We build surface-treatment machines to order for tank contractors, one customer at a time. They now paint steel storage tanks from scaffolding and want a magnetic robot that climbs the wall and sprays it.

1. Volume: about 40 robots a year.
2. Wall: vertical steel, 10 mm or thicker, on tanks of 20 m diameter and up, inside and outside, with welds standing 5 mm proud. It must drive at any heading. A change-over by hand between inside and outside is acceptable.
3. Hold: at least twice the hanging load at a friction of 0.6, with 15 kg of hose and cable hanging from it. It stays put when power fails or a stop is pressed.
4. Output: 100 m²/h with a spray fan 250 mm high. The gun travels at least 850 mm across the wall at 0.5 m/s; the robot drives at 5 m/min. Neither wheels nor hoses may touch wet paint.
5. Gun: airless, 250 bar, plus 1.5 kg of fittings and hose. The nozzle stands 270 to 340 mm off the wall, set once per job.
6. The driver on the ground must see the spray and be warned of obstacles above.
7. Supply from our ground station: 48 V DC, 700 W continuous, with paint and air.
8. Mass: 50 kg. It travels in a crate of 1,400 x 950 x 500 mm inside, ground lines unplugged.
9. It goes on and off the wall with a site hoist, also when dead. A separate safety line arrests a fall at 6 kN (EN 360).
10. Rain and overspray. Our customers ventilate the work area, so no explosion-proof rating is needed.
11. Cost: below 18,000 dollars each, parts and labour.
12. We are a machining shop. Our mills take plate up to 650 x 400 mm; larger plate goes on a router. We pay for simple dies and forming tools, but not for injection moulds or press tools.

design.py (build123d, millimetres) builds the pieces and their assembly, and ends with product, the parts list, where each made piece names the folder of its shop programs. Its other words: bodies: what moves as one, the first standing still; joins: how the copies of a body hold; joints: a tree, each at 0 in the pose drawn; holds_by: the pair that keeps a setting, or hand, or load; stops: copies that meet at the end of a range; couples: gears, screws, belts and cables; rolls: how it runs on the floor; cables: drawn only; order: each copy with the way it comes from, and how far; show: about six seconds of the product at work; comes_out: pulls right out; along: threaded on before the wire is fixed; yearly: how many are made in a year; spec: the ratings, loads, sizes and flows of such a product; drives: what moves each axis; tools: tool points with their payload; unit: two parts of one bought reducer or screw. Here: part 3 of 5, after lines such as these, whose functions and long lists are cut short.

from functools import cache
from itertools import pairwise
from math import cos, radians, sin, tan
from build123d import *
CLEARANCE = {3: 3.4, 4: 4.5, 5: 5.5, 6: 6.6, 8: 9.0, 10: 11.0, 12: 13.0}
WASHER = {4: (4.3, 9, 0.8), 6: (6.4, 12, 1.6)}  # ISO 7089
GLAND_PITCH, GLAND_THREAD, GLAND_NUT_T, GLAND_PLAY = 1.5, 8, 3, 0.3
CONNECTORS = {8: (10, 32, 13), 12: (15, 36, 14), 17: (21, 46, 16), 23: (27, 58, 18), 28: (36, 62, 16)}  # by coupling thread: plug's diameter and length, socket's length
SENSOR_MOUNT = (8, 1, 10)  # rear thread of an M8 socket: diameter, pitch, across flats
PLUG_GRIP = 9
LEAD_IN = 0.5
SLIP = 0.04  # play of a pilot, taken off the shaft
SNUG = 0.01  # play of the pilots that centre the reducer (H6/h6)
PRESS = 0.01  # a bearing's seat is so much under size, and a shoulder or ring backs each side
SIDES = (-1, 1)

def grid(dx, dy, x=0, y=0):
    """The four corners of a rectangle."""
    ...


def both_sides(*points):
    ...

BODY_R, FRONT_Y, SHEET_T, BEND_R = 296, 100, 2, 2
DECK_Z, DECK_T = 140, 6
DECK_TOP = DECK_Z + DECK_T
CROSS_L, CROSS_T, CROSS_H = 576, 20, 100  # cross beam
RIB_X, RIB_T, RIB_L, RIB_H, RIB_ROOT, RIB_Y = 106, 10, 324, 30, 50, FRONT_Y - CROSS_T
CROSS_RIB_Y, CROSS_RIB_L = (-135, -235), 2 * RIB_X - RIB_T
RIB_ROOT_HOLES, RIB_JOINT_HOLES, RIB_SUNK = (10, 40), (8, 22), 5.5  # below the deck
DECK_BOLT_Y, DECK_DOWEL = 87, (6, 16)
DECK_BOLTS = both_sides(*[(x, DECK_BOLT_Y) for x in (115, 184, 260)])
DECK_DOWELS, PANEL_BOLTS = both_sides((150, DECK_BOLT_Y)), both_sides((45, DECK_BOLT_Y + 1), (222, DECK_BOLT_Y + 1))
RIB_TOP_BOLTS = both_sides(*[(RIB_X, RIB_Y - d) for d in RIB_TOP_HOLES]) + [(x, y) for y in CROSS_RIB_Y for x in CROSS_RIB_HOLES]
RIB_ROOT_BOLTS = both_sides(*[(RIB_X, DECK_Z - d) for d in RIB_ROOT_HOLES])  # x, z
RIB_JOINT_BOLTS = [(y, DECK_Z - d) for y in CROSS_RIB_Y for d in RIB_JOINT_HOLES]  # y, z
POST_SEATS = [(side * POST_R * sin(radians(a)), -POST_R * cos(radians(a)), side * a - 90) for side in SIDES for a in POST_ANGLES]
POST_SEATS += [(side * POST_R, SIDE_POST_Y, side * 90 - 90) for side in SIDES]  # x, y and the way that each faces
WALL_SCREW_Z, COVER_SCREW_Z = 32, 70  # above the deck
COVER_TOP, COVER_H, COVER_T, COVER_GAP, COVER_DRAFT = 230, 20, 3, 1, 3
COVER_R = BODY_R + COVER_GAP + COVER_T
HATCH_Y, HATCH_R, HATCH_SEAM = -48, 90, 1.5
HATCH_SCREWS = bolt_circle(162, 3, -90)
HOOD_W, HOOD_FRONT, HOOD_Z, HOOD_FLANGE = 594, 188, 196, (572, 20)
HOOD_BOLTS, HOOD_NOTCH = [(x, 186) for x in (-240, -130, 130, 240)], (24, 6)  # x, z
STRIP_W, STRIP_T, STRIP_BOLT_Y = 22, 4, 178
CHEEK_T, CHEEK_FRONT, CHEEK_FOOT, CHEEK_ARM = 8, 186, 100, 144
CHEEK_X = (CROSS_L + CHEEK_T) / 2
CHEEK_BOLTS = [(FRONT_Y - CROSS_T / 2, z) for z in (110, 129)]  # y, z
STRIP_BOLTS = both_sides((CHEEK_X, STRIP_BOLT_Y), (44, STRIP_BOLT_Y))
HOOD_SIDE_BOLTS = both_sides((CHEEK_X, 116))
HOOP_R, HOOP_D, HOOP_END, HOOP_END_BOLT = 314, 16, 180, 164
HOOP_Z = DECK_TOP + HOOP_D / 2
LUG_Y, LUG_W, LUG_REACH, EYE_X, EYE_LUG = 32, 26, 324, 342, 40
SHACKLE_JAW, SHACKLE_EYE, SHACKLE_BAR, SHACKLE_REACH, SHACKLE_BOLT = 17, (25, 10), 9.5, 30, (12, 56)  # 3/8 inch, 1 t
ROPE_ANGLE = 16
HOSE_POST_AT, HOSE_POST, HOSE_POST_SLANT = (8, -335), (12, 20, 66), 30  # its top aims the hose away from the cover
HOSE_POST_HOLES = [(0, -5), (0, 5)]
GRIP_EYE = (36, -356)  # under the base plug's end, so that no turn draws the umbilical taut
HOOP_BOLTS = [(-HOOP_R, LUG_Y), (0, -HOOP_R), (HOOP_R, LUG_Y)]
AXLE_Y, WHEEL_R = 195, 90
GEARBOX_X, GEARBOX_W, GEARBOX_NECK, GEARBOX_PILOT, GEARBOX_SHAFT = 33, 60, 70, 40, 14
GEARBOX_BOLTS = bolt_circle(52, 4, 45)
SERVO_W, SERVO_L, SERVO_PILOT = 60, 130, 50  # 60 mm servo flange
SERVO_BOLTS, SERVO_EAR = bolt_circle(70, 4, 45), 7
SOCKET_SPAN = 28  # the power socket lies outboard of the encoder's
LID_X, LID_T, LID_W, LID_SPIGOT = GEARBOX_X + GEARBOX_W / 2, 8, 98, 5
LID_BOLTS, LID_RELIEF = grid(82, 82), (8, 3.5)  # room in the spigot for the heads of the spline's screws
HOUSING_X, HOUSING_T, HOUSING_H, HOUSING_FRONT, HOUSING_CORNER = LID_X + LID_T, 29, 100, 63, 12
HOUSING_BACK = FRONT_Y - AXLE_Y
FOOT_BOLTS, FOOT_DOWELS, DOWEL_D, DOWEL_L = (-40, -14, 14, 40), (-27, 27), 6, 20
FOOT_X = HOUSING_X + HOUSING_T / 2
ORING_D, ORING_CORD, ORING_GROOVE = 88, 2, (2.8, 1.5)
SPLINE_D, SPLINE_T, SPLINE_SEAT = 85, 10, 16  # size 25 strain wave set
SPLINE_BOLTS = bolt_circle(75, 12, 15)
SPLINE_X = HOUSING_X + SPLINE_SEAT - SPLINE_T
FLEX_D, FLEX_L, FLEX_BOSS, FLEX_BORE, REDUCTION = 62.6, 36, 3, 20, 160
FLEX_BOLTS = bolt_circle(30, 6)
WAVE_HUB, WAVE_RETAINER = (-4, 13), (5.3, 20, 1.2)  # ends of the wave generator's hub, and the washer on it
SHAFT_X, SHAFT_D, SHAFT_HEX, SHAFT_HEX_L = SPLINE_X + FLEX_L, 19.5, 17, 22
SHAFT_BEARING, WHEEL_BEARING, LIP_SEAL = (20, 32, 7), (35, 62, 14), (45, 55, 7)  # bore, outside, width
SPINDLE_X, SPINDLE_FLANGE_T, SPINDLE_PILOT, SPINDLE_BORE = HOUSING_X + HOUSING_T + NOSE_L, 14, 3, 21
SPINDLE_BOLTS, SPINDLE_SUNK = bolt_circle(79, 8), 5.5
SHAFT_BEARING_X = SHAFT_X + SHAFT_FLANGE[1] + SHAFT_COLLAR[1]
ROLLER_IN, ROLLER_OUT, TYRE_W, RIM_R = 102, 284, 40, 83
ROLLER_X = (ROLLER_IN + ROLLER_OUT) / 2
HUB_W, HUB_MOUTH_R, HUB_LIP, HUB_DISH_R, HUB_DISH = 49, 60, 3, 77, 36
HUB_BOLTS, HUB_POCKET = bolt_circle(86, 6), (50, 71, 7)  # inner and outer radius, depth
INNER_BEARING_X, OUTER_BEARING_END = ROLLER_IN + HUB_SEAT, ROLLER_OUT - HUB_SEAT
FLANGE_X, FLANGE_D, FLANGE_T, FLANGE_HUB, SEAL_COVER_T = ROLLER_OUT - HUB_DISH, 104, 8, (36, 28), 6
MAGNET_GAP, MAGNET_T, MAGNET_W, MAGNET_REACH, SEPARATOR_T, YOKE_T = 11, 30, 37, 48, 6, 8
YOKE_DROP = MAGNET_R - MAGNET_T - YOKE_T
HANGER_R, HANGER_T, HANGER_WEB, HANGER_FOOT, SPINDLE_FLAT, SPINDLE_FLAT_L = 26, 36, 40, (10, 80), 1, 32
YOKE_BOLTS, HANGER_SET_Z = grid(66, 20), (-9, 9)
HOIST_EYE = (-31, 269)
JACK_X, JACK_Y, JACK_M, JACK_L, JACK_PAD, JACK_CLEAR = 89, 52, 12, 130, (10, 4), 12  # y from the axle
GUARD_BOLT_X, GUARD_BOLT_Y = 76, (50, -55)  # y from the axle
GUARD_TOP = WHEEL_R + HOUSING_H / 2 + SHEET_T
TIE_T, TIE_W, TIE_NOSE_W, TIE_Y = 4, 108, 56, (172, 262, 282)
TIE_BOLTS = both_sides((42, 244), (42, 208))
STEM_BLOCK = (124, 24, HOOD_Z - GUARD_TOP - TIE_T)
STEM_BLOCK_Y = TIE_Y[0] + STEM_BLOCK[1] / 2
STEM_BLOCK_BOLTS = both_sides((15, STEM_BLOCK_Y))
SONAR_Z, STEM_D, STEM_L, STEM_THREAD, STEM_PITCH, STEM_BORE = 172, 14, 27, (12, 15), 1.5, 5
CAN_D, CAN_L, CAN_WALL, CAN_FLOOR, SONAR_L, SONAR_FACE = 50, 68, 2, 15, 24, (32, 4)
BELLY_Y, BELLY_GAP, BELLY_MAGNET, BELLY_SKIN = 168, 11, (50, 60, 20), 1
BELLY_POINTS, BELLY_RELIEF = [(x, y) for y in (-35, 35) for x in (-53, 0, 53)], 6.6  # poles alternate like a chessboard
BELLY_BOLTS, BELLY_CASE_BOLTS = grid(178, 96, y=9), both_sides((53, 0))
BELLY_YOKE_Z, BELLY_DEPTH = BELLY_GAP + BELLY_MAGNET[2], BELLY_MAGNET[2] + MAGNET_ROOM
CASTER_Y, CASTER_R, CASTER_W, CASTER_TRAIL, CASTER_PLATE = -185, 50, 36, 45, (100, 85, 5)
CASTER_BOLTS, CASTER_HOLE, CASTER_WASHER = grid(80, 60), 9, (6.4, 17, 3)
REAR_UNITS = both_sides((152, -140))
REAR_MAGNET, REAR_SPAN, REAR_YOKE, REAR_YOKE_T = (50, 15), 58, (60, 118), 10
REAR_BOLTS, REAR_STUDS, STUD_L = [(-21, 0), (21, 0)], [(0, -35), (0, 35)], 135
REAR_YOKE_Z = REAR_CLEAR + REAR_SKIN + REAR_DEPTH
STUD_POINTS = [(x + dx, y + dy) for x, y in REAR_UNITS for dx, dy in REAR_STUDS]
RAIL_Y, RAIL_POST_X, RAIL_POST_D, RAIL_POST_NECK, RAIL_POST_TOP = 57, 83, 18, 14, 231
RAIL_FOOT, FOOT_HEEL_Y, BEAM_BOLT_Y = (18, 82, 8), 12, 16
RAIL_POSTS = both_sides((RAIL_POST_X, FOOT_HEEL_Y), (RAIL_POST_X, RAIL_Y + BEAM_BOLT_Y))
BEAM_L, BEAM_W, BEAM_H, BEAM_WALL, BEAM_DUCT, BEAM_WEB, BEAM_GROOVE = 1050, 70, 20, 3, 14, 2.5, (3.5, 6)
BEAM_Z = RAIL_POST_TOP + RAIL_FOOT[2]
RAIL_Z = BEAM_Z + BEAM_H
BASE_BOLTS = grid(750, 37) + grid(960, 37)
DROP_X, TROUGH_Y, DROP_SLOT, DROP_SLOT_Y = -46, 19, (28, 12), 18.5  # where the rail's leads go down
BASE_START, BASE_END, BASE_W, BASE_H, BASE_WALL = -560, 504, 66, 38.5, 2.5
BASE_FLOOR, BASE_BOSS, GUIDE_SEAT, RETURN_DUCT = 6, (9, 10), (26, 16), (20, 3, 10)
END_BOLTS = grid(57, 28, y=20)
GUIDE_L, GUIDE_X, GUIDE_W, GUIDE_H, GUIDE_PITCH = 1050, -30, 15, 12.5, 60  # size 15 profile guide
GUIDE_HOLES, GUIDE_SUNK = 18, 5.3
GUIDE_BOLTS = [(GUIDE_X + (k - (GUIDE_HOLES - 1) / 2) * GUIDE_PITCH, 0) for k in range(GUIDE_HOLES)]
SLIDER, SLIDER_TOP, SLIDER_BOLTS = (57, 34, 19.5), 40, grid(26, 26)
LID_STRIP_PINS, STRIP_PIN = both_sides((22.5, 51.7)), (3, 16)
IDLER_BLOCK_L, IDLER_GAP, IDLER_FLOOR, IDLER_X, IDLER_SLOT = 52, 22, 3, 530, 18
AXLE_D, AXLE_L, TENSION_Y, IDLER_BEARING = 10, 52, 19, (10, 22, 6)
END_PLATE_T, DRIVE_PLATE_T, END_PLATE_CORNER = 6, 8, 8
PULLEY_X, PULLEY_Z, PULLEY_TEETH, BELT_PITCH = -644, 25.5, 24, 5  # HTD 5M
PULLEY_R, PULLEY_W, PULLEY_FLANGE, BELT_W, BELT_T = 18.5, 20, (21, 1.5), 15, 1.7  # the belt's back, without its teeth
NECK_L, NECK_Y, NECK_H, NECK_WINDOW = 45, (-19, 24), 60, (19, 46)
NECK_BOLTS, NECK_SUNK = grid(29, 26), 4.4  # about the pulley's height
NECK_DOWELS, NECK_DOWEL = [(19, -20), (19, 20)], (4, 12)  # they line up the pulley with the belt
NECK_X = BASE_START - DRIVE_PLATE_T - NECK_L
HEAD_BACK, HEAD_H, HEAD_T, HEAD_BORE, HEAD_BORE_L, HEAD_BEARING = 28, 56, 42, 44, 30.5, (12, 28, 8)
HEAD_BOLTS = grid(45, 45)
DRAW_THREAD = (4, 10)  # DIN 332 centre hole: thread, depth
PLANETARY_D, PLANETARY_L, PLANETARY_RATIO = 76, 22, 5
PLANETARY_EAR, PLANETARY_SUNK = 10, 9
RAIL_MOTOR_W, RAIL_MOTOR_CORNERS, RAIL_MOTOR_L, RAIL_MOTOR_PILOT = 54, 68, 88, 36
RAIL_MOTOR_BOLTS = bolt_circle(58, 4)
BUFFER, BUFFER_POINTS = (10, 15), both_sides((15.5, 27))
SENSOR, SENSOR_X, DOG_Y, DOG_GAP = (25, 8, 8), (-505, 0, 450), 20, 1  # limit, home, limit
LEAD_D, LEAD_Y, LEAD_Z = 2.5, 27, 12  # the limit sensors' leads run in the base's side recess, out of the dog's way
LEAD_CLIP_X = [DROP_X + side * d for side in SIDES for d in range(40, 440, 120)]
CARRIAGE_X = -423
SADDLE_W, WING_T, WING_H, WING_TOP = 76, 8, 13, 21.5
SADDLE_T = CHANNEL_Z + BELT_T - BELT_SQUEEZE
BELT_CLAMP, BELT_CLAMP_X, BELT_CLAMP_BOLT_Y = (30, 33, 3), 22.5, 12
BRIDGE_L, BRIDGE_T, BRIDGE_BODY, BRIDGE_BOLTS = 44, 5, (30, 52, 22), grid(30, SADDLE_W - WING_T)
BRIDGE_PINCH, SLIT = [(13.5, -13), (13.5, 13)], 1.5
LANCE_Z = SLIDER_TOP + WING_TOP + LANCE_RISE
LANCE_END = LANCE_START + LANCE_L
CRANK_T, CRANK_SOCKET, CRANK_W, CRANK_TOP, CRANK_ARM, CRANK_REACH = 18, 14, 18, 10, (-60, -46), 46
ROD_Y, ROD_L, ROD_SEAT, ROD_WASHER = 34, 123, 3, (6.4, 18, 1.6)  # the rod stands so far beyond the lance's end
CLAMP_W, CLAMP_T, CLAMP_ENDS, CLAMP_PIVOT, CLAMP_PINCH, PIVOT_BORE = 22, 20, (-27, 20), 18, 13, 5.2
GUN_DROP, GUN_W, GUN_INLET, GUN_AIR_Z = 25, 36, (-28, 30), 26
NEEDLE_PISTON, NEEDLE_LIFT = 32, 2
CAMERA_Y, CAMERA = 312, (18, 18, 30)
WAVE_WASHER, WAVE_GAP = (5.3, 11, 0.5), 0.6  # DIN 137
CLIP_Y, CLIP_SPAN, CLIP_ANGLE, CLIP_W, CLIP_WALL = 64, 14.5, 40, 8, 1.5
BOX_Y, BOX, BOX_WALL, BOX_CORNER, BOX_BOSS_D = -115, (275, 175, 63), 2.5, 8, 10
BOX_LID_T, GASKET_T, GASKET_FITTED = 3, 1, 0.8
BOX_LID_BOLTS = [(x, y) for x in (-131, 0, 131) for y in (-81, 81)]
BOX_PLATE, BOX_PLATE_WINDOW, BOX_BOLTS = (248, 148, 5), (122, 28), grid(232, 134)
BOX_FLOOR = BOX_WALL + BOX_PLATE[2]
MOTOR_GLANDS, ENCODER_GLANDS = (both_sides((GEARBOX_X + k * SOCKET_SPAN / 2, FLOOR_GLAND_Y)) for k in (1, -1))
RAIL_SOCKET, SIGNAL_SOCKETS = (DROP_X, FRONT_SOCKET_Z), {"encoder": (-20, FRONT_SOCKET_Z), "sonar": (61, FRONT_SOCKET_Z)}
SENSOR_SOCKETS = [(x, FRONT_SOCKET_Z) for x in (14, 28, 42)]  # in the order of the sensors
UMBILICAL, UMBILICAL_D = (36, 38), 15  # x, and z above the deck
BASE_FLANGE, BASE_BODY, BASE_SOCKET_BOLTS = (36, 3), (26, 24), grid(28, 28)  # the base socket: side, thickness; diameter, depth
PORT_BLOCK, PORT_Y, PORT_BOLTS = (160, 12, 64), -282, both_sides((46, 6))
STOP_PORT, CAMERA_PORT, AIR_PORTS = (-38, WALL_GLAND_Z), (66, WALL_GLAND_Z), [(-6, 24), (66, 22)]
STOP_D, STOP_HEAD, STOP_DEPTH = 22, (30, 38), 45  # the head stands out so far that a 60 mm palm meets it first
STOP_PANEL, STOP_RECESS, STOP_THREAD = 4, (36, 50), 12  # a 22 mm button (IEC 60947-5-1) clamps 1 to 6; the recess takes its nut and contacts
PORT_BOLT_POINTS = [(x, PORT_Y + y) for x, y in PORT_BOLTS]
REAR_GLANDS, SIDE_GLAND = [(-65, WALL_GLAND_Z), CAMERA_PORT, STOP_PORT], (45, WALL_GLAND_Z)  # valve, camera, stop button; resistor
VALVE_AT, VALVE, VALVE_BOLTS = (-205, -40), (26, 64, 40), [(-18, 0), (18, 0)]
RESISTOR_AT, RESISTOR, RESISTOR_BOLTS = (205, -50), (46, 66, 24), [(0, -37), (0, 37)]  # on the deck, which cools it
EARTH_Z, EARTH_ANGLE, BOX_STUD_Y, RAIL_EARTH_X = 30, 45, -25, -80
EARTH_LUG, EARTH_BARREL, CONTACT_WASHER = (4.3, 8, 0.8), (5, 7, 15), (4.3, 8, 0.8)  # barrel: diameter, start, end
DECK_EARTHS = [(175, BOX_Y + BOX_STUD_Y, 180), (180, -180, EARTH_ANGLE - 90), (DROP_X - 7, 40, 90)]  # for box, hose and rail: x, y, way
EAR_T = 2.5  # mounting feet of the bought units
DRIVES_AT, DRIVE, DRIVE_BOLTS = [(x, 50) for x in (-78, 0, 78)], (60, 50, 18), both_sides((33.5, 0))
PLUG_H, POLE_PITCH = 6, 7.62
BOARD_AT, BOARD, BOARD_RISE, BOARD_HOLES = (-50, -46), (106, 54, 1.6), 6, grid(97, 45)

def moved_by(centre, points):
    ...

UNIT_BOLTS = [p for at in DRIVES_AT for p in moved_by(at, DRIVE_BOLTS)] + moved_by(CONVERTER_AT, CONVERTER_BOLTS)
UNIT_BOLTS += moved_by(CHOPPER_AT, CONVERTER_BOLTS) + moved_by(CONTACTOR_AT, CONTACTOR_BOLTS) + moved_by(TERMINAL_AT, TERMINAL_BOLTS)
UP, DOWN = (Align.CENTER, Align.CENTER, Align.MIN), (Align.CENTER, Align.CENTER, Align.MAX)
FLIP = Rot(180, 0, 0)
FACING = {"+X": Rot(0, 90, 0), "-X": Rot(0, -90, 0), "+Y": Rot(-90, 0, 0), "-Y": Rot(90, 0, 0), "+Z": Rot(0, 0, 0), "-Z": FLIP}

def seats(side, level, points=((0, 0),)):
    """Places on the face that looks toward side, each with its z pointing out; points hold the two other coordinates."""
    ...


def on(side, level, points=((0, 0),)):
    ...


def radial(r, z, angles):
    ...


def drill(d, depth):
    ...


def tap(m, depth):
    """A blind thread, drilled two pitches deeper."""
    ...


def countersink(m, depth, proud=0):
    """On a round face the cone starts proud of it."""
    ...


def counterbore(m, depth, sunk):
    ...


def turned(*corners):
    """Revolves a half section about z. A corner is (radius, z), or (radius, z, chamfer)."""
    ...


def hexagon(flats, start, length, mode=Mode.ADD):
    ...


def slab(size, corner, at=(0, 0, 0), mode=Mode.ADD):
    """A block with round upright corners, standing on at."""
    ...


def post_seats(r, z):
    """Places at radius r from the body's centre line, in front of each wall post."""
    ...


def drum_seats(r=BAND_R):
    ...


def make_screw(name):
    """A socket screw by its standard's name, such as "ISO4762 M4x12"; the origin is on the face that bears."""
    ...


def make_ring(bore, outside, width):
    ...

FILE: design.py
def make_servo_case():
    """Stator, brake and encoder; the shaft points along z from the flange."""
    with BuildPart() as case:
        slab((SERVO_W, SERVO_W, SERVO_L), 4, (0, 0, -SERVO_L))
        Cylinder((SERVO_PILOT - SLIP) / 2, 3, align=UP)
        with on("+Z", 0, SERVO_BOLTS):
            drill(CLEARANCE[5], SERVO_EAR)
        with on("+Z", -SERVO_EAR, SERVO_BOLTS + grid(SERVO_W - 4, SERVO_W - 4)):
            drill(11, SERVO_L)
        with on("+Z", -SERVO_EAR, grid(SERVO_W - 5, SERVO_W - 5)):
            Box(11, 11, SERVO_L, align=DOWN, mode=Mode.SUBTRACT)
        with on("+Z", 3):
            drill(15.2, SERVO_L - 10)
        for z, d, length in ((-14, 31, 55), (-77, 43, 6), (-109, 35, 4)):  # rooms of rotor, brake disc and code disc
            with on("+Z", z):
                drill(d, length)
        for m, side in ((23, 1), (12, -1)):  # power and encoder sockets
            with on("-Z", -SERVO_L, [(side * SOCKET_SPAN / 2, 0)]):
                Cylinder(m / 2 + 2, 4, align=UP)
                Cylinder(m / 2, CONNECTORS[m][2], align=UP)
    return case.part


def make_servo_rotor():
    with BuildPart() as rotor:
        turned((0, 13 - SERVO_L), (7.5, 13 - SERVO_L), (7.5, 3), (GEARBOX_SHAFT / 2, 3), (GEARBOX_SHAFT / 2, 30, LEAD_IN), (0, 30))
        for z, d, length in ((-14.2, 30, 54.6), (-77.2, 42, 5.6), (-110, 34, 2)):
            with on("+Z", z):
                Cylinder(d / 2, length, align=DOWN)
        with Locations((GEARBOX_SHAFT / 2, 0, 8)):
            Box(4, 5, 20, align=UP)  # DIN 6885 key
    return rotor.part


def make_plug(m):
    """A round plug with its coupling nut, by the thread of its socket."""
    d, length, _ = CONNECTORS[m]
    r, body = d / 2, 0.44 * d
    with BuildPart() as plug:
        turned((m / 2, 0), (r, 0, LEAD_IN), (r, length / 3, LEAD_IN), (body, length / 3), (body, 0.7 * length), (0.3 * d, length), (0, length),
               (0, PLUG_GRIP), (m / 2, PLUG_GRIP))
    return plug.part


def make_socket(m, mount, flats):
    """A panel socket, whose rear thread is as long as a gland's."""
    with BuildPart() as socket:
        turned((0, -GLAND_THREAD), (mount / 2, -GLAND_THREAD), (mount / 2, 0), (m / 2, 1), (m / 2, CONNECTORS[m][2], LEAD_IN), (0, CONNECTORS[m][2]))
        hexagon(flats, 0, 3.5)
    return socket.part


def make_base_socket():
    (side, t), (d, depth) = BASE_FLANGE, BASE_BODY
    with BuildPart() as socket:
        turned((0, -depth), (d / 2, -depth, 1), (d / 2, 0), (14, 0), (14, CONNECTORS[28][2], LEAD_IN), (0, CONNECTORS[28][2]))
        slab((side, side, t), 4)
        with on("+Z", t, BASE_SOCKET_BOLTS):
            drill(CLEARANCE[3], t)
    return socket.part


def box_rim():
    """The box's wall with the bosses for its lid."""
    with BuildSketch() as rim:
        RectangleRounded(*BOX[:2], BOX_CORNER)
        RectangleRounded(BOX[0] - 2 * BOX_WALL, BOX[1] - 2 * BOX_WALL, BOX_CORNER - BOX_WALL, mode=Mode.SUBTRACT)
        with Locations(*BOX_LID_BOLTS):
            Circle(BOX_BOSS_D / 2)
    return rim.sketch


def make_box():
    width, depth, height = BOX
    with BuildPart() as box:
        slab((width, depth, BOX_WALL), BOX_CORNER)
        extrude(box_rim(), height)
        with on("+Z", height, BOX_LID_BOLTS):
            drill(4, 10)
        with on("-Z", 0, BOX_BOLTS):
            drill(CLEARANCE[5], BOX_WALL)
        with on("+X", width / 2, [(BOX_STUD_Y, EARTH_Z)]):
            drill(CLEARANCE[4], BOX_WALL)
        for m, places in ((SENSOR_MOUNT[0], SENSOR_ENTRIES), (12, SMALL_GLANDS + SMALL_SOCKETS), (16, FLOOR_GLANDS), (20, LARGE_ENTRIES)):
            with Locations(*places):
                drill(m + GLAND_PLAY, BOX_WALL)
    return box.part


def make_box_lid():
    with BuildPart() as lid:
        slab((*BOX[:2], BOX_LID_T), BOX_CORNER)
        with on("+Z", BOX_LID_T, BOX_LID_BOLTS):
            drill(CLEARANCE[4], BOX_LID_T)
    return lid.part


def make_box_gasket():
    with BuildPart() as gasket:
        extrude(box_rim(), GASKET_T)
        with on("+Z", GASKET_T, BOX_LID_BOLTS):
            drill(CLEARANCE[4], GASKET_T)
    return gasket.part


def make_circular_spline():
    with BuildPart() as spline:
        add(make_ring(FLEX_D + 0.4, SPLINE_D - SNUG, SPLINE_T))
        with on("-Z", 0, SPLINE_BOLTS):
            drill(CLEARANCE[4], SPLINE_T)
    return spline.part


def make_flexspline():
    r, wall = FLEX_D / 2, 0.6
    with BuildPart() as cup:
        turned((r - wall, 0), (r, 0), (r, FLEX_L - 1), (20, FLEX_L - 1), (20, FLEX_L), (FLEX_BORE / 2, FLEX_L), (FLEX_BORE / 2, FLEX_L - FLEX_BOSS),
               (20.5, FLEX_L - FLEX_BOSS), (20.5, FLEX_L - 1 - wall), (r - wall, FLEX_L - 1 - wall))
        with on("+Z", FLEX_L, FLEX_BOLTS):
            drill(CLEARANCE[6], FLEX_BOSS)
    return cup.part


def make_wave_generator():
    # Cam, bearing and the Oldham hub that lets them find their own centre are drawn as one
    r, bore, (start, end) = FLEX_D / 2 - 0.7, GEARBOX_SHAFT / 2, WAVE_HUB
    with BuildPart() as cam:
        turned((bore, start), (13, start), (13, 0.5), (r, 0.5), (r, 9.5, LEAD_IN), (13, 9.5), (13, end), (bore, end))
        with Locations((bore, 0, start)):
            Box(4.6, 5, end - start, align=UP, mode=Mode.SUBTRACT)
    return cam.part


def make_caster_plate():
    """The caster's plate and fork hang from z = 0."""
    with BuildPart() as plate:
        slab(CASTER_PLATE, 8, (0, 0, -CASTER_PLATE[2]))
        turned((0, 0), (38, 0), (38, -14, 2), (8, -14), (8, -26.2), (14, -26.2), (14, -30), (0, -30))
        with on("+Z", 0, CASTER_BOLTS):
            drill(CASTER_HOLE, CASTER_PLATE[2])
    return plate.part


def make_caster_fork():
    axle_z, gap = CASTER_R - DECK_Z, CASTER_W + 6
    with BuildPart() as fork:
        with BuildSketch(Plane.YZ):
            with Locations((-CASTER_TRAIL, axle_z)):
                Circle(14)
            with Locations((0, -24)):
                Rectangle(56, 4)
            make_hull()
        extrude(amount=gap / 2 + 4, both=True)
        with Locations((0, 0, -26)):
            Box(gap, 4 * CASTER_R, DECK_Z, align=DOWN, mode=Mode.SUBTRACT)
        turned((0, -14.2), (38, -14.2, 2), (38, -26), (0, -26))
        drill(16.2, 26)
        with on("+X", 0, [(-CASTER_TRAIL, axle_z)]):
            Cylinder(6, gap + 20)
    return fork.part


def make_caster_wheel():
    half = CASTER_W / 2
    side = [(6.05, half + 2.8), (14, half + 2.8), (14, 5), (36, 5), (36, half), (CASTER_R, half, 4)]
    with BuildPart() as wheel:
        turned(*side, *[(r, -z, *rest) for r, z, *rest in reversed(side)])
    return wheel.part


def make_sonar():
    r, (face_d, face_l) = CAN_D / 2 - CAN_WALL - 0.05, SONAR_FACE
    with BuildPart() as sonar:
        turned((0, 0), (r, 0, LEAD_IN), (r, SONAR_L), (face_d / 2, SONAR_L), (face_d / 2, SONAR_L + face_l, 1), (0, SONAR_L + face_l))
    return sonar.part


def make_guide():
    with BuildPart() as guide:
        with Locations((GUIDE_X, 0, 0)):
            Box(GUIDE_L, GUIDE_W, GUIDE_H, align=UP)
        with Locations(*[(GUIDE_X, side * GUIDE_W / 2, 8) for side in SIDES]):
            Box(GUIDE_L, 3, 3, mode=Mode.SUBTRACT)  # ball tracks
        with on("+Z", GUIDE_H, GUIDE_BOLTS):
            drill(CLEARANCE[4], GUIDE_H)
            drill(7.5, GUIDE_SUNK)
    return guide.part


def make_slider():
    """z = 0 is the guide's underside."""
    top, play = SLIDER_TOP - GUIDE_SEAT[1], 0.05
    with BuildPart() as slider:
        with Locations((0, 0, top)):
            Box(*SLIDER, align=DOWN)
        Box(SLIDER[0], GUIDE_W + 2 * play, GUIDE_H + play, align=UP, mode=Mode.SUBTRACT)
        with Locations(*[(0, side * GUIDE_W / 2, 8) for side in SIDES]):
            Box(SLIDER[0], 3 - 2 * play, 3 - 2 * play)
        with on("+Z", top, SLIDER_BOLTS):
            drill(4, 6)
    return slider.part


def make_belt():
    # An open belt whose two ends lie in the saddle's grooves; it is drawn closed and without teeth
    with BuildPart() as belt:
        with BuildSketch():
            with Locations(((PULLEY_X + IDLER_X) / 2, 0)):
                SlotCenterToCenter(IDLER_X - PULLEY_X, 2 * (PULLEY_R + BELT_T))
                SlotCenterToCenter(IDLER_X - PULLEY_X, 2 * PULLEY_R, mode=Mode.SUBTRACT)
        extrude(amount=BELT_W / 2, both=True)
    return belt.part


def pulley_teeth():
    with PolarLocations(PULLEY_R - 0.6, PULLEY_TEETH):
        Cylinder(1.55, PULLEY_W - 2 * PULLEY_FLANGE[1], mode=Mode.SUBTRACT)


def make_idler_pulley():
    half, (flange_r, flange_t), seat = PULLEY_W / 2, PULLEY_FLANGE, (IDLER_BEARING[1] - PRESS) / 2
    rib = half - IDLER_BEARING[2]
    side = [(seat - 2, rib), (seat, rib), (seat, half, 0.3), (flange_r, half), (flange_r, half - flange_t), (PULLEY_R, half - flange_t)]
    with BuildPart() as pulley:
        turned(*side, *[(r, -z, *rest) for r, z, *rest in reversed(side)])
        pulley_teeth()
    return pulley.part


def make_drive_pulley():
    half, (flange_r, flange_t), bore = PULLEY_W / 2, PULLEY_FLANGE, HEAD_BEARING[0] / 2
    hub_end = -HEAD_BORE_L - NECK_Y[0]
    with BuildPart() as pulley:
        turned((bore, hub_end), (8, hub_end), (8, -half), (flange_r, -half), (flange_r, flange_t - half), (PULLEY_R, flange_t - half),
               (PULLEY_R, half - flange_t), (flange_r, half - flange_t), (flange_r, half), (bore, half))
        pulley_teeth()
        with Locations((bore, 0, -half)):
            Box(3.6, 4, PULLEY_W, align=UP, mode=Mode.SUBTRACT)
    return pulley.part


def make_planetary_case():
    with BuildPart() as case:
        turned((8.1, -2), ((HEAD_BORE - SLIP) / 2, -2), ((HEAD_BORE - SLIP) / 2, 0), (PLANETARY_D / 2, 0, 1), (PLANETARY_D / 2, PLANETARY_L, 1),
               (RAIL_MOTOR_PILOT / 2, PLANETARY_L), (RAIL_MOTOR_PILOT / 2, 17), (20, 17), (20, 6), (8.1, 6))
        with on("+Z", PLANETARY_L, HEAD_BOLTS):
            drill(CLEARANCE[4], PLANETARY_L)
        with BuildSketch(Plane.XY.offset(PLANETARY_EAR)):
            with PolarLocations(Vector(HEAD_BOLTS[0]).length + 5, 4, 45):
                SlotCenterToCenter(10, 9)
        extrude(amount=PLANETARY_L, mode=Mode.SUBTRACT)
        with on("-Z", 0, RAIL_MOTOR_BOLTS):
            counterbore(4, PLANETARY_L, PLANETARY_SUNK)
    return case.part


def make_planetary_output():
    r, shoulder, end = HEAD_BEARING[0] / 2, NECK_Y[0] + PULLEY_W / 2, -HEAD_BORE_L - HEAD_BEARING[2]
    with BuildPart() as shaft:
        turned((0, end), (r, end, LEAD_IN), (r, shoulder), (8, shoulder), (8, 6.2), (19, 6.2), (19, 16.8), (7, 16.8), (7, 9.5), (0, 9.5))
        with Locations((r, 0, shoulder - 1)):
            Box(3, 4, 16, align=DOWN)  # DIN 6885 key
        with on("-Z", end):
            tap(*DRAW_THREAD)
    return shaft.part


def make_sun_gear():
    with BuildPart() as sun:
        turned((0, 10), (6.5, 10), (6.5, 19), (4, 19), (4, 11), (0, 11))
    return sun.part


def make_rail_motor_case():
    """Stator, brake and encoder. It stands on a corner; the shaft points along -z."""
    with BuildPart() as case:
        with BuildSketch():
            Rectangle(RAIL_MOTOR_W, RAIL_MOTOR_W, rotation=45)
            Circle(RAIL_MOTOR_CORNERS / 2, mode=Mode.INTERSECT)
        extrude(amount=RAIL_MOTOR_L)
        chamfer(case.faces().sort_by(Axis.Z)[-1].edges(), 1.5)
        Cylinder((RAIL_MOTOR_PILOT - SLIP) / 2, 2, align=DOWN)
        with on("-Z", -2):
            drill(8.2, RAIL_MOTOR_L - 8)
        with on("-Z", 12):
            drill(27, 44)
        with on("-Z", 62):  # room of the brake disc
            drill(37, 4)
        with on("-Z", 0, RAIL_MOTOR_BOLTS):
            drill(4, 10)
    return case.part


def make_rail_motor_rotor():
    with BuildPart() as rotor:
        turned((0, -10.5), (4, -10.5, LEAD_IN), (4, 12.2), (13, 12.2), (13, 55.8), (4, 55.8), (4, 62.2), (18, 62.2), (18, 65.8), (4, 65.8), (4, 76), (0, 76))
    return rotor.part


def make_limit_sensor():
    with BuildPart() as sensor:
        Box(*SENSOR, align=UP)
        with on("+Z", SENSOR[2]):
            countersink(3, SENSOR[2])
    return sensor.part


def make_gun():
    """The origin is on its mounting face, at the pivot; it sprays along -z."""
    half = GUN_W / 2
    with BuildPart() as gun:
        slab((GUN_W, GUN_W, 26), 3, (-half, 0, -14))
        with Locations((-half, 0, 0)):
            Cylinder(half - 1, 36, align=UP)  # air cylinder
            Cylinder(12, 42, align=UP)
            Cylinder(11, 26, align=DOWN)  # 7/8-14 nose
        with on("+Y", 0, [(GUN_INLET[0], 0)]):  # 1/4 inch paint inlet
            Cylinder(6.5, GUN_INLET[1], align=UP)
            with Locations((0, 0, half)):
                Box(15, 15, 9, align=UP)
        with on("+Y", 0, [(-half, GUN_AIR_Z)]):  # push-in fitting for the trigger air
            Cylinder(5, GUN_INLET[1], align=UP)
        with on("+X", 0):
            drill(5, 10)
        for z, d, length in ((-3.5, 20, 6), (-9, 6, 11), (-19, 2, 7), (20, 4.06, 24), (NEEDLE_PISTON + NEEDLE_LIFT, 22.06, 12), (42, 3, 10)):
            with on("+Z", z, [(-half, 0)]):  # paint chamber, way to the seat, nozzle, needle guide, cylinder, vent
                drill(d, length)
        for x, z, d, depth in ((GUN_INLET[0], 0, 4, GUN_INLET[1] + 2), (-half, GUN_AIR_Z, 2.5, GUN_INLET[1])):
            with on("+Y", GUN_INLET[1], [(x, z)]):
                drill(d, depth)
        with on("+Z", 0, [(GUN_INLET[0] + 0.5, 0)]):
            drill(4, 6)
    return gun.part


def make_gun_needle():
    """Air under its piston lifts it off the seat."""
    with BuildPart() as needle:
        turned((0, -20), (2, -20), (2, NEEDLE_PISTON - 4), (11, NEEDLE_PISTON - 4), (11, NEEDLE_PISTON), (0, NEEDLE_PISTON))
    return needle.part


def make_tip_guard():
    with BuildPart() as guard:
        turned((11, 0), (14, 0), (14, -12), (10, -14), (10, -22), (5, -22), (1, -14), (1, -10), (11, -10))
        with on("+Y", 9, [(0, -17)]):  # handle of the reversible tip
            Cylinder(3, 9, align=UP)
            with Locations((0, 0, 9)):
                Box(16, 4, 6, align=UP)
    return guard.part


def make_camera():
    width, depth, height = CAMERA
    with BuildPart() as camera:
        slab(CAMERA, 3, (-width / 2, 0, -height / 2))
        with on("-Z", -height / 2, [(-width / 2, 0)]):
            Cylinder(8, 5, align=UP)
            with Locations((0, 0, 5)):
                drill(12, 3)
        with on("+X", 0):
            drill(5, 10)
    return camera.part


def make_unit(size, bolts, m=3, plugs=((0, 0),)):
    """A cased electrical or pneumatic unit on two feet, with its keyed plugs on top."""
    with BuildPart() as unit:
        slab(size, 2)
        with Locations(*bolts):
            Box(2 * m + 2, 2 * m + 2, EAR_T, align=UP)
        with on("+Z", EAR_T, bolts):
            drill(CLEARANCE[m], EAR_T)
        with on("+Z", size[2], plugs):
            Box(14, 9, PLUG_H, align=UP)
    return unit.part


def make_stop_button():
    (head_d, head_z), r = STOP_HEAD, STOP_D / 2
    with BuildPart() as button:
        turned((0, -STOP_DEPTH), (r - 1, -STOP_DEPTH), (r - 1, -STOP_THREAD), (r, -STOP_THREAD), (r, 0), (14, 0), (14, 6, 1), (8, 6), (8, head_z - 12), (head_d / 2, head_z - 12),
               (head_d / 2, head_z, 4), (0, head_z))
    return button.part


def make_air_fitting(tube):
    with BuildPart() as fitting:
        turned((0, -10), (6, -10), (6, 12), (0, 12))
        hexagon(14, 0, 5)
        with on("+Z", 12):
            drill(tube, 22)
    return fitting.part


# ================================================================ where things stand
def each(frames, places):
    """Every place in every frame."""
    return [frame * place for frame in frames for place in places]


def along(*stations):
    return [Pos(0, 0, z) for z in stations]


WORLD = [Pos()]
ACROSS = Plane.YZ.location  # a piece drawn in y and z
REARWARD = Plane.XZ.location  # a piece drawn in x and z, its own z to the rear
MODULES = [Plane((0, AXLE_Y, WHEEL_R), x_dir=(0, 1, 0), z_dir=(side, 0, 0)).location for side in SIDES]  # left, right
ROLLERS = [Plane((0, AXLE_Y, WHEEL_R), x_dir=(0, 0, -1), z_dir=(side, 0, 0)).location for side in SIDES]  # the same, x toward the wall
SERVOS = [Plane((side * GEARBOX_X, AXLE_Y - GEARBOX_NECK, WHEEL_R), x_dir=(side, 0, 0), z_dir=(0, 1, 0)).location for side in SIDES]
INNER_WHEEL, OUTER_WHEEL = Pos(0, 0, ROLLER_IN), Pos(0, 0, ROLLER_OUT) * FLIP
SEAL_COVER = Pos(0, 0, ROLLER_IN + HUB_DISH) * FLIP
HANGER = Pos(0, 0, ROLLER_X)
CASTER = Pos(0, CASTER_Y, DECK_Z)
CASTER_AXLE = (0, CASTER_Y - CASTER_TRAIL, CASTER_R)
BELLY = Pos(0, BELLY_Y, BELLY_YOKE_Z)
REAR = [Pos(x, y, REAR_YOKE_Z) for x, y in REAR_UNITS]
STEM = Pos(0, STEM_BLOCK_Y + STEM_BLOCK[1] / 2, SONAR_Z) * FACING["+Y"]
IN_BOX = Pos(0, BOX_Y, DECK_TOP)
PORTS = Pos(0, PORT_Y, DECK_TOP) * REARWARD
RAIL = Pos(0, RAIL_Y, RAIL_Z)
HEAD = RAIL * Pos(PULLEY_X, NECK_Y[0], PULLEY_Z) * REARWARD
IDLER = RAIL * Pos(IDLER_X, 0, PULLEY_Z) * REARWARD
CARRIAGE = RAIL * Pos(CARRIAGE_X, 0, 0)
BRIDGE = CARRIAGE * Pos(0, 0, SLIDER_TOP + WING_TOP)
CRANK = CARRIAGE * Pos(0, LANCE_END, LANCE_Z)
ROD = CRANK * Pos(0, ROD_Y, CRANK_ARM[1] - ROD_SEAT)
GUN_CLAMP = CRANK * Pos(0, ROD_Y, -GUN_DROP)
CAMERA_CLAMP = CARRIAGE * Pos(0, CAMERA_Y, LANCE_Z) * Rot(-90, 0, 0)
PIVOT = Pos(-CLAMP_W / 2, -CLAMP_PIVOT, 0)
GUN, CAMERA_AT = GUN_CLAMP * PIVOT, CAMERA_CLAMP * PIVOT * Rot(90, 0, 0)
STANDOFF = (GUN_DROP + CRANK_ARM[1] + CLAMP_T / 2, GUN_DROP + CRANK_ARM[1] - ROD_SEAT + ROD_L - CLAMP_T / 2)
RAIL_END = BASE_END + IDLER_BLOCK_L + END_PLATE_T
BOARD_TOP = BOX_FLOOR + BOARD_RISE + BOARD[2]
LID_TOP = BOX[2] + GASKET_FITTED + BOX_LID_T
SHACKLE = Pos(EYE_X, LUG_Y, DECK_Z + DECK_T / 2) * Rot(0, 0, -ROPE_ANGLE)
SHACKLE_HALF = SHACKLE_JAW / 2 + SHACKLE_EYE[1]
HOSE_CLAMPS = [BRIDGE * Pos(BRIDGE_PINCH[0][0], 0, BRIDGE_BODY[2]), Pos(*HOSE_POST_AT, DECK_TOP + HOSE_POST[2]) * Rot(HOSE_POST_SLANT, 0, 0)]
HOSE_CLIP_AT = CARRIAGE * Pos(0, CLIP_Y, LANCE_Z) * REARWARD * Rot(0, 0, CLIP_ANGLE)

# Entries into the box, on its outer faces
SMALL_GLANDS = seats("-Z", 0, ENCODER_GLANDS) + seats("-Y", -BOX[1] / 2, REAR_GLANDS) + seats("+X", BOX[0] / 2, [SIDE_GLAND])
SMALL_SOCKETS = seats("+Y", BOX[1] / 2, SIGNAL_SOCKETS.values())
SENSOR_ENTRIES = seats("+Y", BOX[1] / 2, SENSOR_SOCKETS)
FLOOR_GLANDS = seats("-Z", 0, MOTOR_GLANDS)
LARGE_ENTRIES = seats("-Y", -BOX[1] / 2, [UMBILICAL]) + seats("+Y", BOX[1] / 2, [RAIL_SOCKET])
INSIDE_BOX = [Pos(0, 0, -BOX_WALL) * FLIP]
SIGNAL_PLACES = each([IN_BOX], SMALL_SOCKETS) + [PORTS * Pos(*CAMERA_PORT)] + seats("-Y", TIE_Y[0], [(0, SONAR_Z)])  # box, port block, stem block

# Earth points, each with its wire along x: on deck and rail, and on both faces of the studs through the box and the side wall.
# Each pad is masked from the anodising, and has a toothed washer.
EARTH_PADS = [Pos(x, y, DECK_TOP) * Rot(0, 0, way) for x, y, way in DECK_EARTHS] + [RAIL * Pos(RAIL_EARTH_X, TROUGH_Y, BASE_FLOOR)]
STUD_OUTSIDE = [IN_BOX * seats("+X", BOX[0] / 2, [(BOX_STUD_Y, EARTH_Z)])[0], radial(BODY_R, DECK_TOP + EARTH_Z, [EARTH_ANGLE - 90])[0] * Rot(0, 0, 180)]
STUD_INSIDE = [place * Pos(0, 0, -wall) * Rot(0, 180, 0) for place, wall in zip(STUD_OUTSIDE, (BOX_WALL, SHEET_T))]
ON_LUG = along(CONTACT_WASHER[2] + EARTH_LUG[2])


def plugged(m):
    """Where a plug stands on its socket."""
    return Pos(0, 0, CONNECTORS[m][2] - PLUG_GRIP)


# Screws by their job: the standard, and where each head bears.
SCREWS = {
    "Deck screw": ("ISO4762 M6x20", seats("+Z", DECK_TOP + WASHER[6][2], DECK_BOLTS)),
    "Rib root screw": ("ISO4762 M5x25", seats("+Y", FRONT_Y - RIB_SUNK, RIB_ROOT_BOLTS)),
    "Rib joint screw": ("ISO4762 M5x20", seats("-X", -RIB_X - RIB_T / 2, RIB_JOINT_BOLTS) + seats("+X", RIB_X + RIB_T / 2, RIB_JOINT_BOLTS)),
    "Rib top screw": ("ISO10642 M5x16", seats("+Z", DECK_TOP, RIB_TOP_BOLTS)),
    "Panel foot screw": ("ISO4762 M4x8", seats("+Z", DECK_TOP + SHEET_T + WASHER[4][2], PANEL_BOLTS)),
    "Hose post screw": ("ISO4762 M5x16", seats("-Z", DECK_Z, moved_by(HOSE_POST_AT, HOSE_POST_HOLES))),

    "Post screw": ("ISO4762 M6x20", seats("-Z", DECK_Z, [seat[:2] for seat in POST_SEATS])),
    "Rail post screw": ("ISO10642 M6x20", seats("-Z", DECK_Z, RAIL_POSTS)),
    "Wall screw": ("ISO7380 M5x12", post_seats(BODY_R, DECK_TOP + WALL_SCREW_Z)),
    "Cover screw": ("ISO7380 M5x16", post_seats(COVER_R + 0.25, DECK_TOP + COVER_SCREW_Z)),
    "Hatch screw": ("ISO10642 M3x6", seats("+Z", COVER_TOP, moved_by((0, HATCH_Y), HATCH_SCREWS))),
    "Cheek screw": ("ISO7380 M6x20", seats("-X", -CHEEK_X - CHEEK_T / 2, CHEEK_BOLTS) + seats("+X", CHEEK_X + CHEEK_T / 2, CHEEK_BOLTS)),
    "Hood screw": ("ISO7380 M4x12", seats("+Z", HOOD_Z + SHEET_T, HOOD_SIDE_BOLTS)),
    "Strip screw": ("ISO7380 M4x16", seats("+Z", HOOD_Z + SHEET_T + STRIP_T, STRIP_BOLTS)),
    "Panel screw": ("ISO4762 M4x8", seats("-Y", FRONT_Y - SHEET_T, HOOD_BOLTS)),
    "Hoop screw": ("ISO7380 M5x14", seats("-Z", DECK_Z, HOOP_BOLTS)),
    "Hoop end screw": ("ISO7380 M5x35", [seats(name, side * (HOOP_R + HOOP_D / 2), [(HOOP_END_BOLT, HOOP_Z)])[0] for side, name in zip(SIDES, ("-X", "+X"))]),
    "Module screw": ("ISO4762 M8x35", seats("-Y", FRONT_Y - CROSS_T, both_sides(*[(FOOT_X, WHEEL_R + z) for z in FOOT_BOLTS]))),
    "Lid screw": ("ISO4762 M5x16", each(MODULES, seats("-Z", LID_X, LID_BOLTS))),
    "Gearbox screw": ("ISO10642 M5x20", each(MODULES, seats("+Z", HOUSING_X + LID_SPIGOT, GEARBOX_BOLTS))),
    "Servo screw": ("ISO4762 M5x16", each(SERVOS, seats("-Z", -SERVO_EAR, SERVO_BOLTS))),
    "Wave screw": ("ISO4762 M5x10", each(MODULES, along(SPLINE_X + WAVE_HUB[1] + WAVE_RETAINER[2]))),
    "Spline screw": ("ISO4762 M4x16", each(MODULES, seats("-Z", SPLINE_X, SPLINE_BOLTS))),
    "Flexspline screw": ("ISO4762 M6x12", each(ROLLERS, seats("-Z", SHAFT_X - FLEX_BOSS, FLEX_BOLTS))),
    "Spindle screw": ("ISO4762 M5x20", each(MODULES, seats("+Z", SPINDLE_X + SPINDLE_FLANGE_T - SPINDLE_SUNK, SPINDLE_BOLTS))),
    "Seal cover screw": ("ISO10642 M6x16", each(ROLLERS, each([SEAL_COVER], seats("+Z", SEAL_COVER_T, HUB_BOLTS)))),
    "Flange screw": ("ISO4762 M6x20", each(ROLLERS, seats("+Z", FLANGE_X + FLANGE_T, HUB_BOLTS))),
    "Cap screw": ("ISO10642 M8x25", each(ROLLERS, along(ROLLER_OUT))),
    "Drum screw": ("ISO10642 M3x8", each(ROLLERS, each(along(ROLLER_IN + TYRE_W), drum_seats()))),
    "Yoke screw": ("ISO4762 M6x16", each(ROLLERS, each([HANGER], seats("-X", YOKE_DROP - HANGER_FOOT[0], YOKE_BOLTS)))),
    "Hanger screw": ("ISO4026 M8x10", each(ROLLERS, each([HANGER], seats("+Y", WHEEL_BEARING[0] / 2 - SPINDLE_FLAT + 10, [(0, z) for z in HANGER_SET_Z])))),
    "Guard screw": ("ISO7380 M5x10", seats("+Z", GUARD_TOP, both_sides(*[(GUARD_BOLT_X, AXLE_Y + y) for y in GUARD_BOLT_Y]))
                    + seats("-Z", 2 * WHEEL_R - GUARD_TOP, both_sides((GUARD_BOLT_X, AXLE_Y + GUARD_BOLT_Y[0])))),
    "Tie screw": ("ISO4762 M5x10", seats("+Z", GUARD_TOP + TIE_T, TIE_BOLTS)),
    "Stem block screw": ("ISO10642 M4x12", seats("-Z", GUARD_TOP, STEM_BLOCK_BOLTS)),
    "Belly case screw": ("ISO4762 M5x16", each([BELLY], seats("+Z", YOKE_T, BELLY_CASE_BOLTS))),
    "Belly screw": ("ISO4762 M6x20", each([BELLY], seats("-Z", 0, BELLY_BOLTS))),
    "Rear yoke screw": ("ISO4762 M5x20", each(REAR, seats("+Z", REAR_YOKE_T, REAR_BOLTS))),
    "Magnet stud": (f"ROD M10x{STUD_L}", seats("+Z", REAR_YOKE_Z + 0.5 + STUD_L, STUD_POINTS)),
    "Box screw": ("ISO4762 M5x14", each([IN_BOX], seats("+Z", BOX_FLOOR, BOX_BOLTS))),
    "Box lid screw": ("ISO7380 M4x12", each([IN_BOX], seats("+Z", LID_TOP, BOX_LID_BOLTS))),
    "Unit screw": ("ISO4762 M3x6", each([IN_BOX], seats("+Z", BOX_FLOOR + EAR_T, UNIT_BOLTS))),
    "Board screw": ("ISO4762 M3x6", each([IN_BOX], seats("+Z", BOARD_TOP, moved_by(BOARD_AT, BOARD_HOLES)))),
    "Valve screw": ("ISO4762 M4x8", seats("+Z", DECK_TOP + EAR_T, moved_by(VALVE_AT, VALVE_BOLTS))),
    "Resistor screw": ("ISO4762 M4x8", seats("+Z", DECK_TOP + EAR_T, moved_by(RESISTOR_AT, RESISTOR_BOLTS))),
    "Earth screw": ("ISO4762 M4x6", each(EARTH_PADS, ON_LUG)),
    "Earth stud": ("ISO4762 M4x12", each(STUD_INSIDE, ON_LUG)),
    "Socket screw": ("ISO4762 M3x10", each([PORTS], seats("+Z", BASE_FLANGE[1], moved_by(UMBILICAL, BASE_SOCKET_BOLTS)))),
    "Port screw": ("ISO4762 M5x16", seats("-Z", DECK_Z, PORT_BOLT_POINTS)),
    "Heel screw": ("ISO4762 M6x20", seats("+Z", BEAM_Z, both_sides((RAIL_POST_X, FOOT_HEEL_Y)))),
    "Beam screw": ("ISO4762 M6x25", seats("+Z", BEAM_Z + BEAM_WALL, both_sides((RAIL_POST_X, RAIL_Y + BEAM_BOLT_Y)))),
    "Foot screw": ("ISO4762 M6x10", seats("+Z", BEAM_Z + BEAM_WALL, both_sides((RAIL_POST_X, RAIL_Y - BEAM_BOLT_Y)))),
    "Base screw": ("ISO4762 M5x10", each([RAIL], seats("-Z", -BEAM_WALL, BASE_BOLTS))),
    "Guide screw": ("ISO4762 M4x12", each([RAIL], seats("+Z", GUIDE_SEAT[1] + GUIDE_H - GUIDE_SUNK, GUIDE_BOLTS))),
    "Sensor screw": ("ISO10642 M3x12", each([RAIL], seats("+Z", BASE_FLOOR + SENSOR[2], [(x, TROUGH_Y) for x in SENSOR_X]))),
    "Drive plate screw": ("ISO4762 M4x20", each([RAIL], seats("-X", BASE_START - DRIVE_PLATE_T, END_BOLTS))),
    "Neck screw": ("ISO4762 M4x55", each([RAIL], seats("+X", BASE_START - NECK_SUNK, moved_by((0, PULLEY_Z), NECK_BOLTS)))),
    "Planetary screw": ("ISO4762 M4x16", each([HEAD], seats("+Z", PLANETARY_EAR, HEAD_BOLTS))),
    "Rail motor screw": ("ISO4762 M4x20", each([HEAD], seats("-Z", PLANETARY_SUNK, RAIL_MOTOR_BOLTS))),
    "End plate screw": ("ISO4762 M4x70", each([RAIL], seats("+X", RAIL_END, END_BOLTS))),
    "Tension screw": ("ISO7380 M4x40", each([RAIL], seats("+X", RAIL_END, both_sides((TENSION_Y, PULLEY_Z))))),
    "Rail strip screw": ("ISO7380 M3x12", each([RAIL], seats("+X", RAIL_END, LID_STRIP_PINS))),
    "Saddle screw": ("ISO10642 M4x10", each([CARRIAGE], seats("+Z", SLIDER_TOP + SADDLE_T, SLIDER_BOLTS))),
    "Sensor dog": ("ISO4026 M5x30", [CARRIAGE * Pos(0, DOG_Y, BASE_FLOOR + SENSOR[2] + DOG_GAP + 30)]),
    "Belt screw": ("ISO10642 M3x8", each([CARRIAGE], seats("+Z", SLIDER_TOP + SADDLE_T + BELT_CLAMP[2], grid(2 * BELT_CLAMP_X, 2 * BELT_CLAMP_BOLT_Y)))),
    "Bridge screw": ("ISO4762 M4x12", each([BRIDGE], seats("+Z", BRIDGE_T, BRIDGE_BOLTS))),
    "Pinch screw": ("ISO4762 M5x20", each([BRIDGE], seats("+Z", BRIDGE_BODY[2], BRIDGE_PINCH))),
    "Crank screw": ("ISO4762 M5x14", [CRANK * Pos(0, -CRANK_SOCKET / 2, CRANK_TOP)]),
    "Rod screw": ("ISO4762 M6x25", [CRANK * Pos(0, ROD_Y, CRANK_ARM[0]) * FLIP]),
    "Stop screw": ("ISO4762 M6x12", [ROD * Pos(0, 0, ROD_L + ROD_WASHER[2])]),
    "Pivot screw": ("ISO4762 M5x30", each([GUN_CLAMP, CAMERA_CLAMP], seats("+X", CLAMP_W / 2 + WAVE_GAP, [(-CLAMP_PIVOT, 0)]))),
}

# Every other piece that comes in more than one copy; in the drive modules the left one's copies come first.
AT = {name: places for name, (_, places) in SCREWS.items()} | {
    "Wall post": [Pos(x, y, DECK_TOP) * Rot(0, 0, way) for x, y, way in POST_SEATS],
    "Deck rib": [Pos(side * RIB_X, 0, 0) * ACROSS for side in SIDES],
    "Cross rib": [Pos(0, y, DECK_Z) * REARWARD for y in CROSS_RIB_Y],
    "Hook eye": [Pos(*HOIST_EYE, GUARD_TOP + TIE_T), Pos(*GRIP_EYE, DECK_TOP)],
    "Hose clamp": HOSE_CLAMPS,
    "Deck dowel": seats("+Z", DECK_TOP - 0.5 - DECK_DOWEL[1], DECK_DOWELS),
    "Deck washer": seats("+Z", DECK_TOP, DECK_BOLTS),
    "Panel washer": seats("+Z", DECK_TOP + SHEET_T, PANEL_BOLTS),
    "Rail post": seats("+Z", DECK_TOP, RAIL_POSTS),
    "Cheek": [Pos(side * CHEEK_X, 0, 0) * ACROSS for side in SIDES],
    "Hood nut": seats("+Y", FRONT_Y + SHEET_T, HOOD_BOLTS),
    "Hoop spacer": [seats(name, side * (CHEEK_X + CHEEK_T / 2), [(HOOP_END_BOLT, HOOP_Z)])[0] for side, name in zip(SIDES, ("-X", "+X"))],
    "Caster stud": each([CASTER], seats("-Z", DECK_T, CASTER_BOLTS)),
    "Caster washer": each([CASTER], seats("-Z", -CASTER_PLATE[2], CASTER_BOLTS)),
    "Caster nut": each([CASTER], seats("-Z", -CASTER_PLATE[2] - CASTER_WASHER[2], CASTER_BOLTS)),
    "Drive housing": each(MODULES, along(HOUSING_X)),
    "Housing lid": each(MODULES, along(LID_X)),
    "Housing O-ring": each(MODULES, along(HOUSING_X + ORING_GROOVE[1] / 2)),
    "Module dowel": each(MODULES, seats("-X", HOUSING_BACK + DOWEL_L / 2, [(y, FOOT_X) for y in FOOT_DOWELS])),
    "Gearbox case": each(MODULES, along(GEARBOX_X)),
    "Gearbox output": each(MODULES, along(GEARBOX_X)),
    "Gearbox input": each(SERVOS, [Pos(0, 0, GEARBOX_NECK) * FLIP]),
    "Servo stator": SERVOS,
    "Servo rotor": SERVOS,
    "Servo plug": each(SERVOS, [Pos(SOCKET_SPAN / 2, 0, -SERVO_L) * FLIP * plugged(23)]),
    "Encoder plug": each(SERVOS, [Pos(-SOCKET_SPAN / 2, 0, -SERVO_L) * FLIP * plugged(12)]),
    "Wave generator": each(MODULES, along(SPLINE_X)),
    "Wave washer": each(MODULES, along(SPLINE_X + WAVE_HUB[1])),
    "Circular spline": each(MODULES, along(SPLINE_X)),
    "Flexspline": each(ROLLERS, along(SPLINE_X)),
    "Drive shaft": each(ROLLERS, along(SHAFT_X)),
    "Shaft bearing inner": each(ROLLERS, along(SHAFT_BEARING_X)),
    "Shaft bearing outer": each(ROLLERS, along(SHAFT_BEARING_X)),
    "Bearing spring": each(ROLLERS, along(SHAFT_BEARING_X + SHAFT_BEARING[2])),
    "Spindle": each(ROLLERS, along(SPINDLE_X)),
    "Wheel bearing inner": each(ROLLERS, along(INNER_BEARING_X, OUTER_BEARING_END - WHEEL_BEARING[2])),
    "Wheel bearing outer": each(ROLLERS, along(INNER_BEARING_X, OUTER_BEARING_END - WHEEL_BEARING[2])),
    "Locknut": each(ROLLERS, along(OUTER_BEARING_END)),
    "Bearing spacer": each(ROLLERS, along(INNER_BEARING_X + WHEEL_BEARING[2], ROLLER_X + HANGER_T / 2)),
    "Jack screw": seats("+Z", JACK_CLEAR + JACK_L, both_sides((JACK_X, AXLE_Y + JACK_Y))),
    "Wheel hub": each(ROLLERS, [INNER_WHEEL, OUTER_WHEEL]),
    "Tyre": each(ROLLERS, [INNER_WHEEL, OUTER_WHEEL]),
    "Drum": each(ROLLERS, along(ROLLER_IN + TYRE_W)),
    "Seal cover": each(ROLLERS, [SEAL_COVER]),
    "Lip seal": each(ROLLERS, [SEAL_COVER * Pos(0, 0, SEAL_COVER_T - LIP_SEAL[2])]),
    "Drive flange": each(ROLLERS, along(FLANGE_X)),
    "Hub cap": each(ROLLERS, along(FLANGE_X + FLANGE_HUB[1])),
    "Magnet hanger": each(ROLLERS, [HANGER]),
    "Magnet yoke": each(ROLLERS, [HANGER * Pos(YOKE_DROP, 0, 0) * ACROSS]),
    "Separator": each(ROLLERS, [HANGER]),
    "Drive magnet": each(ROLLERS, along(*[ROLLER_X + side * (MAGNET_W + SEPARATOR_T) / 2 for side in SIDES])),
    "Guard nut": seats("-Z", GUARD_TOP - SHEET_T, TIE_BOLTS),
    "Belly magnet": each([BELLY], seats("-Z", 0, BELLY_POINTS)),
    "Belly spacer": each([BELLY], seats("+Z", YOKE_T, BELLY_BOLTS)),
    "Rear magnet case": REAR,
    "Rear yoke": REAR,
    "Rear magnet": each(REAR, seats("-Z", 0, [(0, side * REAR_SPAN / 2) for side in SIDES])),
    "Stud nut": seats("+Z", REAR_YOKE_Z + REAR_YOKE_T, STUD_POINTS) + seats("-Z", DECK_Z, STUD_POINTS) + seats("+Z", DECK_TOP, STUD_POINTS),
    "Servo drive": each([IN_BOX], seats("+Z", BOX_FLOOR, DRIVES_AT)),
    "Board spacer": each([IN_BOX], seats("+Z", BOX_FLOOR, moved_by(BOARD_AT, BOARD_HOLES))),
    "Box gland": each([IN_BOX], SMALL_GLANDS),
    "Motor gland": each([IN_BOX], FLOOR_GLANDS),
    "Signal socket": SIGNAL_PLACES,
    "Signal plug": each(SIGNAL_PLACES, [plugged(12)]),
    "Sensor socket": each([IN_BOX], SENSOR_ENTRIES),
    "Sensor plug": each(each([IN_BOX], SENSOR_ENTRIES), [plugged(8)]),
    "Sensor socket nut": each(each([IN_BOX], SENSOR_ENTRIES), INSIDE_BOX),
    "Box gland nut": each(each([IN_BOX], SMALL_GLANDS + SMALL_SOCKETS), INSIDE_BOX),
    "Motor gland nut": each(each([IN_BOX], FLOOR_GLANDS), INSIDE_BOX),
    "Large gland nut": each(each([IN_BOX], LARGE_ENTRIES), INSIDE_BOX),
    "Contact washer": EARTH_PADS + STUD_INSIDE + STUD_OUTSIDE,
    "Earth lug": each(EARTH_PADS + STUD_INSIDE + STUD_OUTSIDE, along(CONTACT_WASHER[2])),
    "Earth nut": each(STUD_OUTSIDE, ON_LUG),
    "Rail foot": seats("+Z", RAIL_POST_TOP, both_sides((RAIL_POST_X, FOOT_HEEL_Y))),
    "Limit sensor": each([RAIL], seats("+Z", BASE_FLOOR, [(x, TROUGH_Y) for x in SENSOR_X])),
    "Lead clip": [RAIL * Pos(x, LEAD_Y, LEAD_Z) for x in LEAD_CLIP_X],
    "Buffer": each([RAIL], seats("+X", BASE_START, BUFFER_POINTS) + seats("-X", BASE_END, BUFFER_POINTS)),
    "Strip pin": each([RAIL], seats("+X", BASE_START - DRIVE_PLATE_T, LID_STRIP_PINS)),
    "Neck dowel": each([RAIL], [seat for x in (NECK_X, NECK_X + NECK_L) for seat in seats("+X", x - NECK_DOWEL[1] / 2, moved_by((0, PULLEY_Z), NECK_DOWELS))]),
    "Idler bearing inner": each([IDLER], along(-PULLEY_W / 2, PULLEY_W / 2 - IDLER_BEARING[2])),
    "Idler bearing outer": each([IDLER], along(-PULLEY_W / 2, PULLEY_W / 2 - IDLER_BEARING[2])),
    "Idler shim": each([IDLER], along(-IDLER_GAP / 2, PULLEY_W / 2)),
    "Belt clamp": each([CARRIAGE], seats("+Z", SLIDER_TOP + SADDLE_T, both_sides((BELT_CLAMP_X, 0)))),
    "Swivel clamp": [GUN_CLAMP, CAMERA_CLAMP],
    "Clamp screw": each([GUN_CLAMP, CAMERA_CLAMP], seats("+X", CLAMP_W / 2, [(CLAMP_PINCH, 0)])),
    "Pivot washer": each([GUN_CLAMP, CAMERA_CLAMP], seats("+X", CLAMP_W / 2, [(-CLAMP_PIVOT, 0)])),
}


def placed(name, shape=None):
    """All copies of a piece; a screw brings its own shape."""
    shape = shape or make_screw(SCREWS[name][0])
    return [place * shape for place in AT[name]]


# ================================================================ cables
def lead(d, *corners, finish="black rubber"):
    """A cable on the frame that runs straight from corner to corner, with bends of 3.2 diameters' radius."""
    points = [Vector(c) for c in corners]
    ways = [(b - a).normalized() for a, b in pairwise(points)]
    through = [(points[0], ways[0])]
    for corner, (before, after) in zip(points[1:], pairwise(ways)):
        cut = 3.2 * d * tan(radians(before.get_angle(after)) / 2)
        through += [(corner - before * cut, before), (corner + after * cut, after)]
    through.append((points[-1], ways[-1]))
    through = [through[0]] + [b for a, b in pairwise(through) if (b[0] - a[0]).length > 0.5]
    return {"d": d, "finish": finish, "through": [["frame", list(p), list(way)] for p, way in through]}
